Subject: Vacuum interrupter bottle for our 12 kV contactor

We build indoor contactors for motors and capacitor banks. We need a sealed ceramic vacuum interrupter, one per pole, 20,000 a year. It carries 400 A at 50 Hz and must break 4 kA. Open, it must withstand 42 kV for a minute and 75 kV impulse. Outside, our installation rules ask for 120 mm through air and along the surface. Closed resistance should not exceed 100 microohms.

Our mechanism opens by 6 mm, though its stop may sit 0.5 mm late. It presses the contacts shut with 200 N and can spare 160 N to hold one bottle open. We expect 100,000 operations and at least 2.5 mm of contact erosion. Service crews must be able to see when a bottle is worn out.

The bottle hangs from a rigid terminal tapped M18 x 1.5, with a boss 30 mm across and 8 mm long. The moving end needs an M18 x 1.5 stud with at least 35 mm of thread. It takes a braid lug between two nuts, then the push rod coupling. The nuts are tightened to 20 Nm, and some fitters will not hold the stud while they do it. That must not spoil the bottle.

The space is 70 mm in diameter and 220 mm long, studs included. Mass should stay under 1.4 kg. Ambient is -25 to +40 C, and the studs may reach 90 C.

We are aiming at a works cost of 45 euros. You are a vacuum-brazing works, and you told us that your furnace jigs can hold parts in line but cannot set their angle. You also have no labour for fitting bottles individually, so please design around both.

# The design

**What the bottle has to stand**

Open, 75 kV across 6 mm is a mean field of 12.5 kV/mm. That calls for good vacuum and rounded edges. In air the same voltage needs 120 mm. Closed, 400 A through the permitted 100 microohms makes 16 W, which must leave along the stems because vacuum carries no heat away. The awkward mechanical case is 20 Nm on a stud that nobody is holding.

**One ceramic tube**

Two short tubes could clamp a vapour shield between them, but they add a metallised face and two vacuum seals. The cost aim rules that out. I use one alumina tube, 128 mm long, with a ledge inside for the shield.

The diameter builds up from the contacts: 28 mm across, 7.2 mm of gap to the shield, then the shield, its seat and the wall. That gives 62 mm outside with a 5.3 mm wall. Filling the permitted 70 mm around the same 51.4 mm bore would make the tube about 860 g instead of 460 g, and the bottle about 1.6 kg.

**Joining metal to alumina**

Between room temperature and the braze, a 57 mm steel cap grows about 0.5 mm more than alumina. Nickel-iron-cobalt caps would match better but cost more. I use 1 mm 304L caps that stand on their thin edge on a 0.5 mm soft copper flange, and the copper yields on cooling.

The flange belongs to an end shield, which also centres the cap and screens the edge of the metallising. Its 51.4 mm band sits in a 52 mm ground land. Copper outgrows alumina there by about 0.5 mm (51.4 x 800 K x 12 millionths), so the 0.6 mm of play closes to 0.1 mm in the furnace.

The fixed cap is recessed 11 mm. The stem's 4 mm shoulder sits in it, 7 mm below the rim. The customer's 8 mm boss therefore seats on copper and leaves 1 mm between terminal and cap.

**Contacts and metal vapour**

Spiral contacts keep a constricted arc moving and axial-field contacts keep the arc diffuse, but they need slots or coils. At 4 kA I expect the arc to stay diffuse on plain butt contacts, so I choose 5 mm copper-chromium discs. Their breaking capacity needs a test.

A copper shield 50 mm long surrounds the gap and keeps metal off the ceramic. Tied to one end, it would put the full voltage across its 7.2 mm gap to the other contact. Floating, it divides the voltage. Both its rims are rolled inward.

**Moving through the vacuum wall**

A sliding seal would leak over the bottle's life, so the stem moves on a 316L bellows, 38 mm outside and 28 mm inside. Air pressure on its 33 mm mean diameter gives 87 N (855 mm2 x 0.101 MPa). I estimate its rate at 7.4 N/mm. It is fitted 1 mm short, so at 6.5 mm of opening the pull is 87 + 7.5 x 7.4, about 140 N. At the same rate, a mean diameter of 38 mm would need about 170 N and overload the mechanism.

The bellows is 51 mm long when free and 50 mm when closed. It works between 43 mm at the internal stop and 53 mm with 3 mm of wear. Over a 6 mm stroke, 19 working folds move 0.32 mm each. I estimate a stress range of 330 MPa, still to be tested. The switch's stop doesn't follow the wear, so a worn bottle strokes 9 mm and sees about 500 MPa. The life test must cover that. A steel cup on the stem keeps droplets off the nearest folds.

**The fitter who does not hold the stud**

If the bellows took 20 Nm, the shear in its 0.12 mm wall at 14 mm radius would be 135 MPa, beyond what annealed 316L stands. So four keys in a guide bush carry the torque to the cap. Their flanks total about 190 mm2 at 10 mm radius, which gives about 10 MPa.

The bush guides over 33 mm. Outside the cap it would bring the bottle to about 226 mm, so its 30 mm sleeve reaches into the bellows instead. The play of 0.15 mm lets the stem tilt 0.26 degrees and the contact wander about 0.3 mm.

Plastic cannot enter the furnace, and the jigs cannot set an angle. The bush is therefore moulded on a steel ring, slid over the stud after sealing, and bonded wherever the keys put it. The keyway floors lie 9.1 mm from the axis, just outside the 9 mm stud radius, so the bush passes over.

A 10 mm hexagon socket in the stud's tip serves fitters who do hold it. A collar on the stem meets the bush after 7 mm, before the folds can close. A groove on the journal disappears into the bush at 3 mm of wear.

**Copper for 400 A**

Both stems are oxygen-free copper. The 18 mm shanks carry 1.6 A/mm2 and the 15.7 mm thread reliefs 2.1 A/mm2 at most. Turned from 28 mm bar, the moving stem would take about 720 g of copper for a 350 g part. At 20,000 a year cold heading pays, followed by turning and, on the moving stem, milled keyways.

**Making the rest**

Caps, shields and support ring are pressed from sheet. The drawn ones need generous bends, and their openings are cut after drawing. One end shield and one contact serve both ends. The ceramic is pressed isostatically, turned green and fired. Only its braze faces and centring lands are ground. The contacts are sintered and turned. The bellows is hydroformed from thin tube. The getter is a bought zirconium alloy strip, 12 x 4 x 0.3 mm, welded to the fixed cap behind the end shield.

**Order of assembly**

The fixed end, the moving end and the main shield with its ring are brazed first, with a higher-melting filler. The getter is then spot-welded in. The shield is lowered onto the ledge, an end shield goes into each end of the tube, and both ends follow. A jig holds the studs in line while the furnace pumps down and seals the bottle at about 820 C, so no pump tube is needed. The guide is bonded in last.

**Check against the brief**

- Size: met, 62 mm by 196 mm closed, and 203 mm long at the internal stop.
- Mass: met, 1.22 kg (ceramic 460 g, stems 500 g, the rest 260 g).
- Outside insulation: met, 128 mm between the copper flanges.
- 42 kV, 75 kV, 4 kA and the temperature rise at 400 A: to be tested.
- Resistance: to be tested. I estimate 80 microohms, mostly at the contact faces.
- Stroke with a late stop: not shown. The internal stop is at 7 mm, nominally 0.5 mm beyond the latest opening. No bottle is fitted individually, so the brazed stack's tolerances must be summed against that 0.5 mm.
- Holding force: about 140 N by calculation. The bellows rate is to be tested.
- 100,000 operations: to be tested.
- Erosion: met, 3 mm against 2.5 mm, nominally shown by the groove. The same tolerances shift the groove and belong in that sum. Over the last millimetre the groove lies inside the cap's recess and has to be read at a slant past the rim.
- Studs: met, M18 x 1.5, with 39.5 mm of thread on the moving one. The terminal's boss seats with 1 mm to spare over the cap.
- 20 Nm on an unheld stud: to be tested at 90 C. The keys see 10 MPa, the bond about 2.4 MPa and the annealed 15.7 mm thread relief 26 MPa in shear (16 x 20,000 / (pi x 15.7^3)), which is close to what soft copper stands and calls for the stronger copper named below. The bellows twists about 0.4 degrees before the keys bear (0.075 mm at 10 mm radius), or 0.9 degrees if the keys were bonded against one flank. The shear in its wall from that is still to be calculated.
- Temperature range: to be tested. At -25 C the bush should close by under 0.07 mm of its 0.15 mm play.
- Cost: not costed. The single tube, steel caps, butt contacts, headed stems and shared parts serve it.

Weak spots:

- Brazing anneals the studs, so I limit tightening to 20 Nm and allow 25 Nm only for undoing the nuts, with the stud held. Held by its socket, though, the hollow stud sees about 40 MPa in shear at 25 Nm (16.2 mm outside, 11.5 mm inside), more than soft copper stands. This stays open until the moving stem is made of a copper that keeps its strength through brazing, such as a dispersion-strengthened one. The nuts and lug should sit clear of the 12 mm deep socket. That leaves them 27.5 mm of thread, so the nuts must be thin ones, which the customer has yet to agree.
- The fixed stud has no flats. It is screwed in by gripping the ceramic, so that torque passes through the brazes. Its limit is open and has to be set from what they and the thread relief stand.
- Hitting the internal stop pulls on the epoxy bond, so the mechanism must do the regular stopping.
- Lands and beads alone leave a cap up to 0.65 mm off centre when cold, so alignment depends on the jig.
- The bottle cannot be opened for repair.

design.py (build123d, millimetres) builds the pieces and their assembly, and ends with product, the parts list, where each made piece names the folder of its shop programs. Its other words: bodies: what moves as one, the first standing still; joins: how the copies of a body hold; joints: a tree, each at 0 in the pose drawn; holds_by: the pair that keeps a setting, or hand, or load; stops: copies that meet at the end of a range; springs: their two ends; order: each copy with the way it comes from, and how far; show: about six seconds of the product at work; stands: false if it is held, hung or bolted down; mounted: what a wall, door or bench holds; part_of: the larger machine; yearly: how many are made in a year; spec: the ratings, loads, sizes and flows of such a product; tools: tool points with their payload; fills: oil, gas, sand, potting or vacuum in a vessel, not drawn.

FILE: design.py
"""Ceramic vacuum interrupter, 12 kV 400 A, drawn closed with the moving stem down."""
from math import copysign, cos, degrees, radians, tan

from build123d import *


STROKE = 6  # open contact gap, set by the switch's own stop
TRAVEL = STROKE + 1  # to the stop that guards the bellows
WEAR = 3  # erosion allowed for both contacts together
BRAZE_PLAY, SHEET_PLAY = 0.1, 0.2  # on the diameter of a turned and of a pressed braze seat
DRAW_RADIUS = 2.5  # bend radius at the middle of drawn sheet, in thicknesses
CURL = 5.25  # across the middle of a rolled rim, in thicknesses

# Envelope
ENVELOPE_D, ENVELOPE_L, ENVELOPE_CHAMFER = 62, 128, 0.5
ENVELOPE_BORE = 51.4
LAND_D, LAND_L = 52, 3  # ground in each end of the bore to centre the end shields
LEDGE_Z, LEDGE_BORE, LEDGE_H, LEDGE_RAMP, LEDGE_R = 76, 46, 3, 5, 0.4  # seat of the main shield

# Caps
CAP_D, CAP_H, RIM_R, RECESS_D, RECESS_SLOPE = 57.5, 4.5, 3, 46, 20
CAP_T, FIXED_RECESS, MOVING_RECESS = 1, 11, 4
NECK_ROOT_R = 1  # the moving cap's neck seats the bellows outside and the guide inside

# End shields, whose flanges lie between ceramic and caps
END_FLANGE_D, END_T = 61, 0.5
HOT_PLAY = 0.6  # room for the copper band, which outgrows its ceramic land in the furnace
END_BAND_D, END_BAND_L = LAND_D - HOT_PLAY, 2
PILOT_D, PILOT_H, PILOT_R = 54.8, 1.5, 0.7  # bead that centres the cap
END_SKIRT_D, END_SKIRT_Z, END_L = 49, 3.5, 12
END_ROLL, END_BEND_R, END_RETURN, END_HOLE = 2.5, 1.2, 3, 42  # the rim is rolled back toward the cap

# Main shield and its support ring
SHIELD_D, SHIELD_L, SHIELD_T = 44, 50, 0.8
STEP_W, STEP_ANGLE = 0.6, 20  # the shield hangs in its ring by this step
SUPPORT_D, SUPPORT_H, SUPPORT_T = 50, 5, 0.5

# Bellows and its shield
BELLOWS_D, BELLOWS_BORE, BELLOWS_L = 38, 28, 50
BELLOWS_FREE_L, BELLOWS_PLY, BELLOWS_FOLDS = 51, 0.12, 20
CUFF_L = 2  # each end of the bore is brazed on a seat this long, which stops short of the working folds
CUP_D, CUP_H, CUP_T = 41.5, 12, 0.6

# Stems; both studs are ISO 261 M18 x 1.5
STUD_D, STUD_PITCH, STUD_CHAMFER = 18, 1.5, 1
FIXED_OUT, MOVING_OUT = 12, 46  # studs beyond the caps' rims
RELIEF_D, RELIEF_L = 15.7, 2.5
SHANK_D, COLLAR_D, CUFF_SEAT_D = 18, 25, BELLOWS_BORE - BRAZE_PLAY
SHOULDER_D, SHOULDER_L = 30, 4  # the fixed terminal's clamping face, outside the cap
BOSS_D, BOSS_L, BOSS_R = 22, 3, 1.5  # centres the fixed stem in its cap
JOURNAL_D, KEYS, KEYWAY_W, KEYWAY_DEPTH = 22, 4, 5, 1.9
MARK_W, MARK_DEPTH = 1, 0.3  # wear groove
HEX_AF, HEX_DEPTH = 10, 12  # an ISO 2936 key holds the moving stud while it is tightened
CENTRE_D, CENTRE_ANGLE = 12, 60  # mouth of the hexagon socket
CENTRE_DEPTH = CENTRE_D / 2 / tan(radians(CENTRE_ANGLE / 2))
FIXED_HOLE, CUP_HOLE = BOSS_D + SHEET_PLAY, SHANK_D + SHEET_PLAY

# Contacts
CONTACT_D, CONTACT_T, CONTACT_R, CONTACT_BACK_R = 28, 5, 2, 1.5
SOCKET_D, SOCKET_DEPTH = 10, 1.5
SPIGOT_D, SPIGOT_L = SOCKET_D - BRAZE_PLAY, SOCKET_DEPTH - BRAZE_PLAY

# Guide bush and its retaining ring
NECK_D = BELLOWS_BORE - SHEET_PLAY
GUIDE_PLAY, KEY_PLAY, KEY_H = 0.15, 0.15, 2.5
GUIDE_D, GUIDE_BORE = NECK_D - 2 * CAP_T - SHEET_PLAY, JOURNAL_D + GUIDE_PLAY
KEY_X, KEY_W = JOURNAL_D / 2 - KEYWAY_DEPTH + GUIDE_PLAY, KEYWAY_W - KEY_PLAY
GUIDE_L, GUIDE_FLANGE_D, GUIDE_FLANGE_T, GUIDE_DRAFT, GUIDE_ROOT = 30, 32, 3, 0.5, 1
RING_D, RING_BORE, RING_T = 39, 24, 1.2
NOTCHES, NOTCH_W, NOTCH_D = 12, 3, 30.5

# Getter
GETTER_L, GETTER_W, GETTER_T = 12, 4, 0.3
GETTER_R = (RECESS_D - FIXED_RECESS * tan(radians(RECESS_SLOPE)) + (CAP_T + GETTER_T) / cos(radians(RECESS_SLOPE))) / 2

# Heights above the moving stud's tip
ENVELOPE_Z = MOVING_OUT + CAP_H + END_T
ENVELOPE_TOP = ENVELOPE_Z + ENVELOPE_L
FIXED_RIM_Z = ENVELOPE_TOP + END_T + CAP_H
HEIGHT = FIXED_RIM_Z + FIXED_OUT
GUIDE_Z = MOVING_OUT + MOVING_RECESS
MARK_Z = GUIDE_Z - GUIDE_FLANGE_T - WEAR
JOURNAL_Z = MOVING_OUT - WEAR - 1  # still outside the cap's rim when the contacts are worn out
STOP_Z = GUIDE_Z + GUIDE_L + TRAVEL
KEYWAY_END_Z = STOP_Z + 1
BELLOWS_Z = GUIDE_Z + CAP_T
CUP_Z = BELLOWS_Z + BELLOWS_L
SUPPORT_Z = ENVELOPE_Z + LEDGE_Z
SHIELD_Z = SUPPORT_Z + SUPPORT_H
CONTACT_Z = SHIELD_Z + STROKE / 2
GETTER_Z = FIXED_RIM_Z - (CAP_T + FIXED_RECESS) / 2

# Lengths from each stud's tip
FIXED_SEAT = FIXED_OUT + FIXED_RECESS
FIXED_THREAD_L = FIXED_SEAT - SHOULDER_L - RELIEF_L
FIXED_L = HEIGHT - CONTACT_Z - CONTACT_T
MOVING_THREAD_L = JOURNAL_Z - RELIEF_L
MOVING_L = CONTACT_Z - CONTACT_T


def curl(r, z):
    """Corners of the main shield's rim at height z, rolled three quarters of a turn inward."""
    across = CURL * SHIELD_T
    back = z - copysign(across, z)
    return [(r, z), (r - across, z), (r - across, back), (r - 2 * SHIELD_T, back)]


def cap_line(depth):
    return [(0, RIM_Z - depth), (RECESS_D / 2 - depth * tan(radians(RECESS_SLOPE)), RIM_Z - depth),
            (RECESS_D / 2, RIM_Z), ((CAP_D - CAP_T) / 2, RIM_Z), ((CAP_D - CAP_T) / 2, 0)]


# Middle lines (radius, height) of the drawn pieces, and their bend radii where these differ
RIM_Z, CAP_BEND_R, NECK_R = CAP_H - CAP_T / 2, RIM_R - CAP_T / 2, (NECK_D - CAP_T) / 2
FIXED_CAP_LINE = cap_line(FIXED_RECESS)
MOVING_CAP_LINE = [(NECK_R, CAP_H - MOVING_RECESS - CAP_T - CUFF_L), (NECK_R, RIM_Z - MOVING_RECESS), *cap_line(MOVING_RECESS)[1:]]
MOVING_CAP_RADII = [NECK_ROOT_R + CAP_T / 2] + [CAP_BEND_R] * 3
SKIRT_R, BAND_R, BEAD_R = ((d - END_T) / 2 for d in (END_SKIRT_D, END_BAND_D, PILOT_D))
RETURN_R = SKIRT_R - END_ROLL
END_LINE = [(0, END_RETURN - END_L), (RETURN_R, END_RETURN - END_L), (RETURN_R, -END_L), (SKIRT_R, -END_L),
            (SKIRT_R, -END_SKIRT_Z), (BAND_R, -END_BAND_L), (BAND_R, END_T / 2 + PILOT_H),
            (BEAD_R, END_T / 2 + PILOT_H), (BEAD_R, END_T / 2), (END_FLANGE_D / 2, END_T / 2)]
END_RADII = [PILOT_R] + [END_BEND_R] * 4 + [PILOT_R] * 3
LIP_Z, WALL_R = (SHIELD_L - SHIELD_T) / 2, (SHIELD_D - SHIELD_T) / 2
SHIELD_STEP = [(WALL_R, 0), (WALL_R + STEP_W, STEP_W / tan(radians(STEP_ANGLE)))]
SHIELD_LINE = [*curl(WALL_R, -LIP_Z)[::-1], *SHIELD_STEP, *curl(WALL_R + STEP_W, LIP_Z)]
SUPPORT_R = (SHIELD_D + SHEET_PLAY + SUPPORT_T) / 2
SUPPORT_LINE = [(SUPPORT_R, SUPPORT_H), (SUPPORT_R, SUPPORT_T / 2), (SUPPORT_D / 2, SUPPORT_T / 2)]
CUP_LINE = [(0, CUP_T / 2), ((CUP_D - CUP_T) / 2, CUP_T / 2), ((CUP_D - CUP_T) / 2, CUP_T - CUP_H)]


def drawn(line, thickness, hole=0, radius=None):
    """A round sheet pressing along its middle line, pierced on the axis."""
    with BuildPart() as pressing:
        with BuildSketch(Plane.XZ):
            with BuildLine():
                FilletPolyline(line, radius=radius or DRAW_RADIUS * thickness)
            trace(line_width=thickness)
        revolve(axis=Axis.Z)
        if hole:
            Hole(hole / 2)
    return pressing.part


def make_envelope(land_d=LAND_D):
    """Alumina tube; both ends and the ledge are ground and metallised for brazing."""
    outer, inner, ledge = ENVELOPE_D / 2, ENVELOPE_BORE / 2, LEDGE_BORE / 2
    with BuildPart() as envelope:
        with BuildSketch(Plane.XZ) as wall:
            Polygon((inner, 0), (outer, 0), (outer, ENVELOPE_L), (inner, ENVELOPE_L), (inner, LEDGE_Z), (ledge, LEDGE_Z),
                    (ledge, LEDGE_Z - LEDGE_H), (inner, LEDGE_Z - LEDGE_H - LEDGE_RAMP), align=None)
            fillet([v for v in wall.vertices() if 0 < v.Y < ENVELOPE_L], LEDGE_R)
            with Locations((0, 0), (0, ENVELOPE_L)):
                Rectangle(land_d, 2 * LAND_L, mode=Mode.SUBTRACT)
            levels = wall.vertices().group_by(Axis.Y)
            chamfer(levels[0] + levels[-1], ENVELOPE_CHAMFER)
        revolve(axis=Axis.Z)
    return envelope.part


def make_fixed_cap():
    return drawn(FIXED_CAP_LINE, CAP_T, FIXED_HOLE, CAP_BEND_R)


def make_moving_cap():
    return drawn(MOVING_CAP_LINE, CAP_T, radius=MOVING_CAP_RADII)


def make_end_shield():
    """Screens the edge of the metallising and centres the cap on the ceramic; its soft flange eases their joint."""
    return drawn(END_LINE, END_T, END_HOLE, END_RADII)


def make_main_shield():
    """Floats round the contacts and catches the arc's vapour; both cut edges are rolled in, out of the field."""
    return drawn(SHIELD_LINE, SHIELD_T)


def make_support_ring():
    return drawn(SUPPORT_LINE, SUPPORT_T)


def make_bellows_shield():
    """Keeps droplets off the first folds."""
    return drawn(CUP_LINE, CUP_T, CUP_HOLE)


def make_bellows():
    """Air inside, vacuum outside; the root of each end fold is its cuff, on the cap's neck and on the stem."""
    with BuildPart() as bellows:
        with BuildSketch():
            Circle(BELLOWS_D / 2)
            Circle(BELLOWS_BORE / 2, mode=Mode.SUBTRACT)
        extrude(amount=BELLOWS_L)
        fillet(bellows.edges().filter_by(GeomType.CIRCLE).group_by(SortBy.RADIUS)[0], NECK_ROOT_R)
    return bellows.part


def stem(thread_l, steps, length):
    """From the tip: stud, thread relief, steps (diameter, up to), shank and the contact's spigot."""
    steps = [(STUD_D, thread_l), (RELIEF_D, thread_l + RELIEF_L), *steps, (SHANK_D, length), (SPIGOT_D, length + SPIGOT_L)]
    with BuildPart() as rod:
        start = 0
        for d, end in steps:
            with BuildSketch(Plane.XY.offset(start)):
                Circle(d / 2)
            extrude(amount=end - start)
            start = end
        chamfer(rod.edges().sort_by(Axis.Z)[0], STUD_CHAMFER)
    return rod.part


def make_fixed_stem():
    """The terminal clamps on one face of its shoulder; the cap is brazed under the other and sees no preload."""
    with BuildPart() as rod:
        add(stem(FIXED_THREAD_L, [(SHOULDER_D, FIXED_SEAT), (BOSS_D, FIXED_SEAT + BOSS_L)], FIXED_L))
        boss_end = rod.edges().filter_by_position(Axis.Z, FIXED_SEAT + BOSS_L, FIXED_SEAT + BOSS_L + 1)
        fillet(boss_end.sort_by(SortBy.RADIUS)[-1], BOSS_R)
    return rod.part


def make_moving_stem():
    """The keyways stay outside the thread's diameter, so that the guide passes over the stud."""
    with BuildPart() as rod:
        add(stem(MOVING_THREAD_L, [(JOURNAL_D, STOP_Z), (COLLAR_D, CUP_Z - CUFF_L), (CUFF_SEAT_D, CUP_Z)], MOVING_L))
        with BuildSketch(Plane.XY.offset(MARK_Z)):  # vanishes in the guide when the contacts are worn out
            Circle(JOURNAL_D / 2)
            Circle(JOURNAL_D / 2 - MARK_DEPTH, mode=Mode.SUBTRACT)
        extrude(amount=MARK_W, mode=Mode.SUBTRACT)
        with BuildSketch(Plane.YZ.offset(JOURNAL_D / 2 - KEYWAY_DEPTH)):
            with Locations((0, (JOURNAL_Z + KEYWAY_END_Z) / 2)):
                SlotCenterToCenter(KEYWAY_END_Z - JOURNAL_Z, KEYWAY_W, rotation=90)
        keyway = extrude(amount=COLLAR_D / 2, mode=Mode.PRIVATE)
        with PolarLocations(0, KEYS):
            add(keyway, mode=Mode.SUBTRACT)
        with BuildSketch():
            RegularPolygon(HEX_AF / 2, 6, major_radius=False)
        extrude(amount=HEX_DEPTH, mode=Mode.SUBTRACT)
        with Locations((0, 0, CENTRE_DEPTH / 2)):
            Cone(CENTRE_D / 2, 0, CENTRE_DEPTH, mode=Mode.SUBTRACT)
    return rod.part


def make_contact():
    """Plain butt contact; its back lies on z = 0."""
    with BuildPart() as contact:
        with BuildSketch():
            Circle(CONTACT_D / 2)
        extrude(amount=CONTACT_T)
        fillet(contact.edges().sort_by(Axis.Z)[-1], CONTACT_R)
        fillet(contact.edges().sort_by(Axis.Z)[0], CONTACT_BACK_R)
        with BuildSketch():
            Circle(SOCKET_D / 2)
        extrude(amount=SOCKET_DEPTH, mode=Mode.SUBTRACT)
    return contact.part


def make_retaining_ring():
    """The guide is moulded into its notches; its bare face is bonded to the cap at whatever angle the keys give it."""
    with BuildPart() as ring:
        with BuildSketch():
            Circle(RING_D / 2)
            Circle(RING_BORE / 2, mode=Mode.SUBTRACT)
            with PolarLocations(RING_BORE / 2, NOTCHES):
                SlotOverall(NOTCH_D - RING_BORE, NOTCH_W, mode=Mode.SUBTRACT)
        extrude(amount=-RING_T)
    return ring.part


def sleeve(stock=0, draft=0):
    """Flanged sleeve with keys along its bore, which is moulded with stock and draft."""
    flange, outer = GUIDE_FLANGE_D / 2, GUIDE_D / 2
    with BuildPart() as bush:
        with BuildSketch(Plane.XZ):
            Polygon((0, -GUIDE_FLANGE_T), (flange, -GUIDE_FLANGE_T), (flange, 0), (outer + GUIDE_ROOT, 0), (outer, GUIDE_ROOT),
                    (outer - GUIDE_L * tan(radians(GUIDE_DRAFT)), GUIDE_L), (0, GUIDE_L), align=None)
        revolve(axis=Axis.Z)
        with BuildSketch(Plane.XY.offset(-GUIDE_FLANGE_T)):
            Circle(GUIDE_BORE / 2 - stock)
            with PolarLocations(KEY_X - stock, KEYS):
                Rectangle(KEY_H, KEY_W + 2 * stock, align=(Align.MIN, Align.CENTER), mode=Mode.SUBTRACT)
        extrude(amount=GUIDE_FLANGE_T + GUIDE_L, taper=draft, mode=Mode.SUBTRACT)
    return bush.part


def make_guide_bush():
    """Bore and keys are sized parallel; they keep the stem straight and stop it from twisting the bellows."""
    with BuildPart() as guide:
        add(sleeve())
        add(make_retaining_ring(), mode=Mode.SUBTRACT)
    return guide.part


def make_getter():
    """Lies on the fixed cap's sloped wall, behind the end shield, out of the field and out of the arc's sight."""
    with BuildPart() as getter:
        with BuildSketch(Plane.XZ):
            with Locations((GETTER_R, 0)):
                Rectangle(GETTER_T, GETTER_W, rotation=-RECESS_SLOPE)
        revolve(axis=Axis.Z, revolution_arc=degrees(GETTER_L / GETTER_R))
    return getter.part


if __name__ == "__main__":
    DOWN = (180, 0, 0)
    end_shield, contact = make_end_shield(), make_contact()
    assembly = Compound(children=[
        Location((0, 0, ENVELOPE_Z)) * make_envelope(),  # Envelope-1
        Location((0, 0, ENVELOPE_TOP)) * end_shield,  # End shield-1
        Location((0, 0, ENVELOPE_Z), DOWN) * end_shield,  # End shield-2
        Location((0, 0, ENVELOPE_TOP + END_T)) * make_fixed_cap(),  # Fixed cap-1
        Location((0, 0, ENVELOPE_Z - END_T), DOWN) * make_moving_cap(),  # Moving cap-1
        Location((0, 0, HEIGHT), DOWN) * make_fixed_stem(),  # Fixed stem-1
        Location((0, 0, 0)) * make_moving_stem(),  # Moving stem-1
        Location((0, 0, CONTACT_Z + CONTACT_T), DOWN) * contact,  # Contact-1
        Location((0, 0, CONTACT_Z - CONTACT_T)) * contact,  # Contact-2
        Location((0, 0, SHIELD_Z)) * make_main_shield(),  # Main shield-1
        Location((0, 0, SUPPORT_Z)) * make_support_ring(),  # Support ring-1
        Location((0, 0, BELLOWS_Z)) * make_bellows(),  # Bellows-1
        Location((0, 0, CUP_Z)) * make_bellows_shield(),  # Bellows shield-1
        Location((0, 0, GUIDE_Z)) * make_retaining_ring(),  # Retaining ring-1
        Location((0, 0, GUIDE_Z)) * make_guide_bush(),  # Guide bush-1
        Location((0, 0, GETTER_Z)) * make_getter(),  # Getter-1
    ])

ABOVE, BELOW = [0, 0, 1], [0, 0, -1]
STUD = {"male": True, "d": STUD_D, "pitch": STUD_PITCH, "from": [0, 0, 0]}
product = {
    "name": "Ceramic vacuum interrupter 12 kV 400 A",
    "yearly": 20000,
    "part_of": "vacuum contactor",
    "stands": False,
    "mounted": ["Fixed stem-1"],
    "pieces": {
        "Envelope": {"folder": "envelope", "material": "ceramic Al2O3", "finish": "white glaze"},
        "End shield": {"folder": "end_shield", "material": "copper OFHC", "finish": "copper"},
        "Fixed cap": {"folder": "fixed_cap", "material": "stainless steel 304L", "finish": "polished stainless steel"},
        "Moving cap": {"folder": "moving_cap", "material": "stainless steel 304L", "finish": "polished stainless steel"},
        "Fixed stem": {"folder": "fixed_stem", "material": "copper OFHC", "finish": "nickel",
                       "threads": [{**STUD, "to": [0, 0, FIXED_THREAD_L]}]},
        "Moving stem": {"folder": "moving_stem", "material": "copper OFHC", "finish": "nickel",
                        "threads": [{**STUD, "to": [0, 0, MOVING_THREAD_L]}]},
        "Contact": {"folder": "contact", "material": "copper-chromium contact", "finish": "copper"},
        "Main shield": {"folder": "main_shield", "material": "copper OFHC", "finish": "copper"},
        "Support ring": {"folder": "support_ring", "material": "copper OFHC", "finish": "copper"},
        "Bellows": {"folder": "bellows", "material": "stainless steel 316L", "finish": "stainless steel"},
        "Bellows shield": {"folder": "bellows_shield", "material": "stainless steel 304L", "finish": "stainless steel"},
        "Retaining ring": {"folder": "retaining_ring", "material": "stainless steel 304L", "finish": "stainless steel"},
        "Guide bush": {"folder": "guide_bush", "material": "PBT-GF30 V0", "finish": "grey plastic"},
        # The getter is zirconium alloy powder on a nickel-plated steel strip
        "Getter": {"bought": "zirconium alloy getter strip 12 x 4 x 0.3", "material": "steel", "finish": "steel", "grams": 0.1},
    },
    "bodies": {"bottle": ["Envelope-1"], "stem": ["Moving stem-1", "Contact-2", "Bellows shield-1"]},
    # Vacuum furnace brazes; the filler rings melt into the seams and are no pieces here
    "joins": [
        ["End shield-1", "Envelope-1", "braze"], ["End shield-2", "Envelope-1", "braze"],
        ["Fixed cap-1", "End shield-1", "braze"], ["Moving cap-1", "End shield-2", "braze"],
        ["Fixed stem-1", "Fixed cap-1", "braze"], ["Contact-1", "Fixed stem-1", "braze"],
        ["Support ring-1", "Envelope-1", "braze"], ["Main shield-1", "Support ring-1", "braze"],
        ["Bellows-1", "Moving cap-1", "braze"], ["Bellows shield-1", "Moving stem-1", "braze"],
        ["Contact-2", "Moving stem-1", "braze"],
        ["Getter-1", "Fixed cap-1", "weld"],  # spot weld from the inside on the unplated wall, once the fixed end is brazed
        ["Guide bush-1", "Retaining ring-1", "overmould"],
        ["Retaining ring-1", "Moving cap-1", "glue"],  # heat-cured epoxy, steel on roughened steel, under no steady load
    ],
    # Air inside the bellows (87 N) and the bellows itself (7 N) hold the contacts shut;
    # the switch's rod pulls them open and holds them there with 139 N
    "joints": [{"name": "gap", "type": "slide", "on": "bottle", "moves": "stem", "at": [0, 0, GUIDE_Z], "axis": BELOW,
                "range": [0, TRAVEL], "holds_by": "load"}],
    "stops": [{"joint": "gap", "at": 0, "between": ["Contact-2", "Contact-1"]},
              {"joint": "gap", "at": TRAVEL, "between": ["Moving stem-1", "Guide bush-1"]}],
    "springs": [{"copy": "Bellows-1", "from": ["bottle", [0, 0, BELLOWS_Z]], "to": ["stem", [0, 0, CUP_Z]]}],
    "fills": [{"in": "Envelope-1", "of": "vacuum", "litres": 0.18}],
    # All pieces are washed and degassed first. The first three groups are brazed beforehand with a higher-melting filler;
    # the bottle is sealed with silver-copper while a jig holds both studs in line, and the guide goes in last
    "order": [
        {"group": "fixed end", "steps": [
            {"put": ["Fixed cap-1"]},
            {"put": ["Fixed stem-1"], "from": ABOVE, "travel": 50},
            {"put": ["Contact-1"], "from": BELOW, "travel": 10},
            {"put": ["Getter-1"], "from": BELOW, "travel": 50}]},
        {"group": "moving end", "steps": [
            {"put": ["Moving cap-1"]},
            {"put": ["Bellows-1"], "from": ABOVE, "travel": 10},
            {"put": ["Moving stem-1"], "from": ABOVE, "travel": 110},
            {"put": ["Bellows shield-1"], "from": ABOVE, "travel": 50},
            {"put": ["Contact-2"], "from": ABOVE, "travel": 10}]},
        {"group": "shield", "steps": [
            {"put": ["Main shield-1"]},
            {"put": ["Support ring-1"], "from": BELOW, "travel": 40}]},
        {"group": "guide", "steps": [
            {"put": ["Retaining ring-1"]},
            {"put": ["Guide bush-1"], "from": BELOW, "travel": 40}]},
        {"put": ["Envelope-1"]},
        {"put": ["@shield"], "from": ABOVE, "travel": 85},
        {"put": ["End shield-1"], "from": ABOVE, "travel": 20},
        {"put": ["End shield-2"], "from": BELOW, "travel": 20},
        {"put": ["@moving end"], "from": BELOW, "travel": 95},
        {"put": ["@fixed end"], "from": ABOVE, "travel": 55},
        {"put": ["@guide"], "from": BELOW, "travel": 90},
    ],
    "show": [{"move": {"gap": STROKE}, "seconds": 1.5}, {"move": {"gap": 0}, "seconds": 1.5}] * 2,
    "spec": {
        "volts": 12000, "amps": 400, "hz": 50, "ka": 4, "bil_kv": 75, "watts_lost": 13,
        "size": [ENVELOPE_D, ENVELOPE_D, HEIGHT], "grams": 1220,
        "mates": [["Fixed stem-1", "M18x1.5"], ["Moving stem-1", "M18x1.5"]],
        "loads": [{"joint": "gap", "newtons": 200}],  # the switch's contact spring
        "swap": {"pull": BELOW, "grip": "Envelope-1", "live": False, "tools": True,
                 "release": "hold the moving stud by its hexagon socket and undo its nuts (25 Nm), then unscrew the fixed stud"},
    },
}
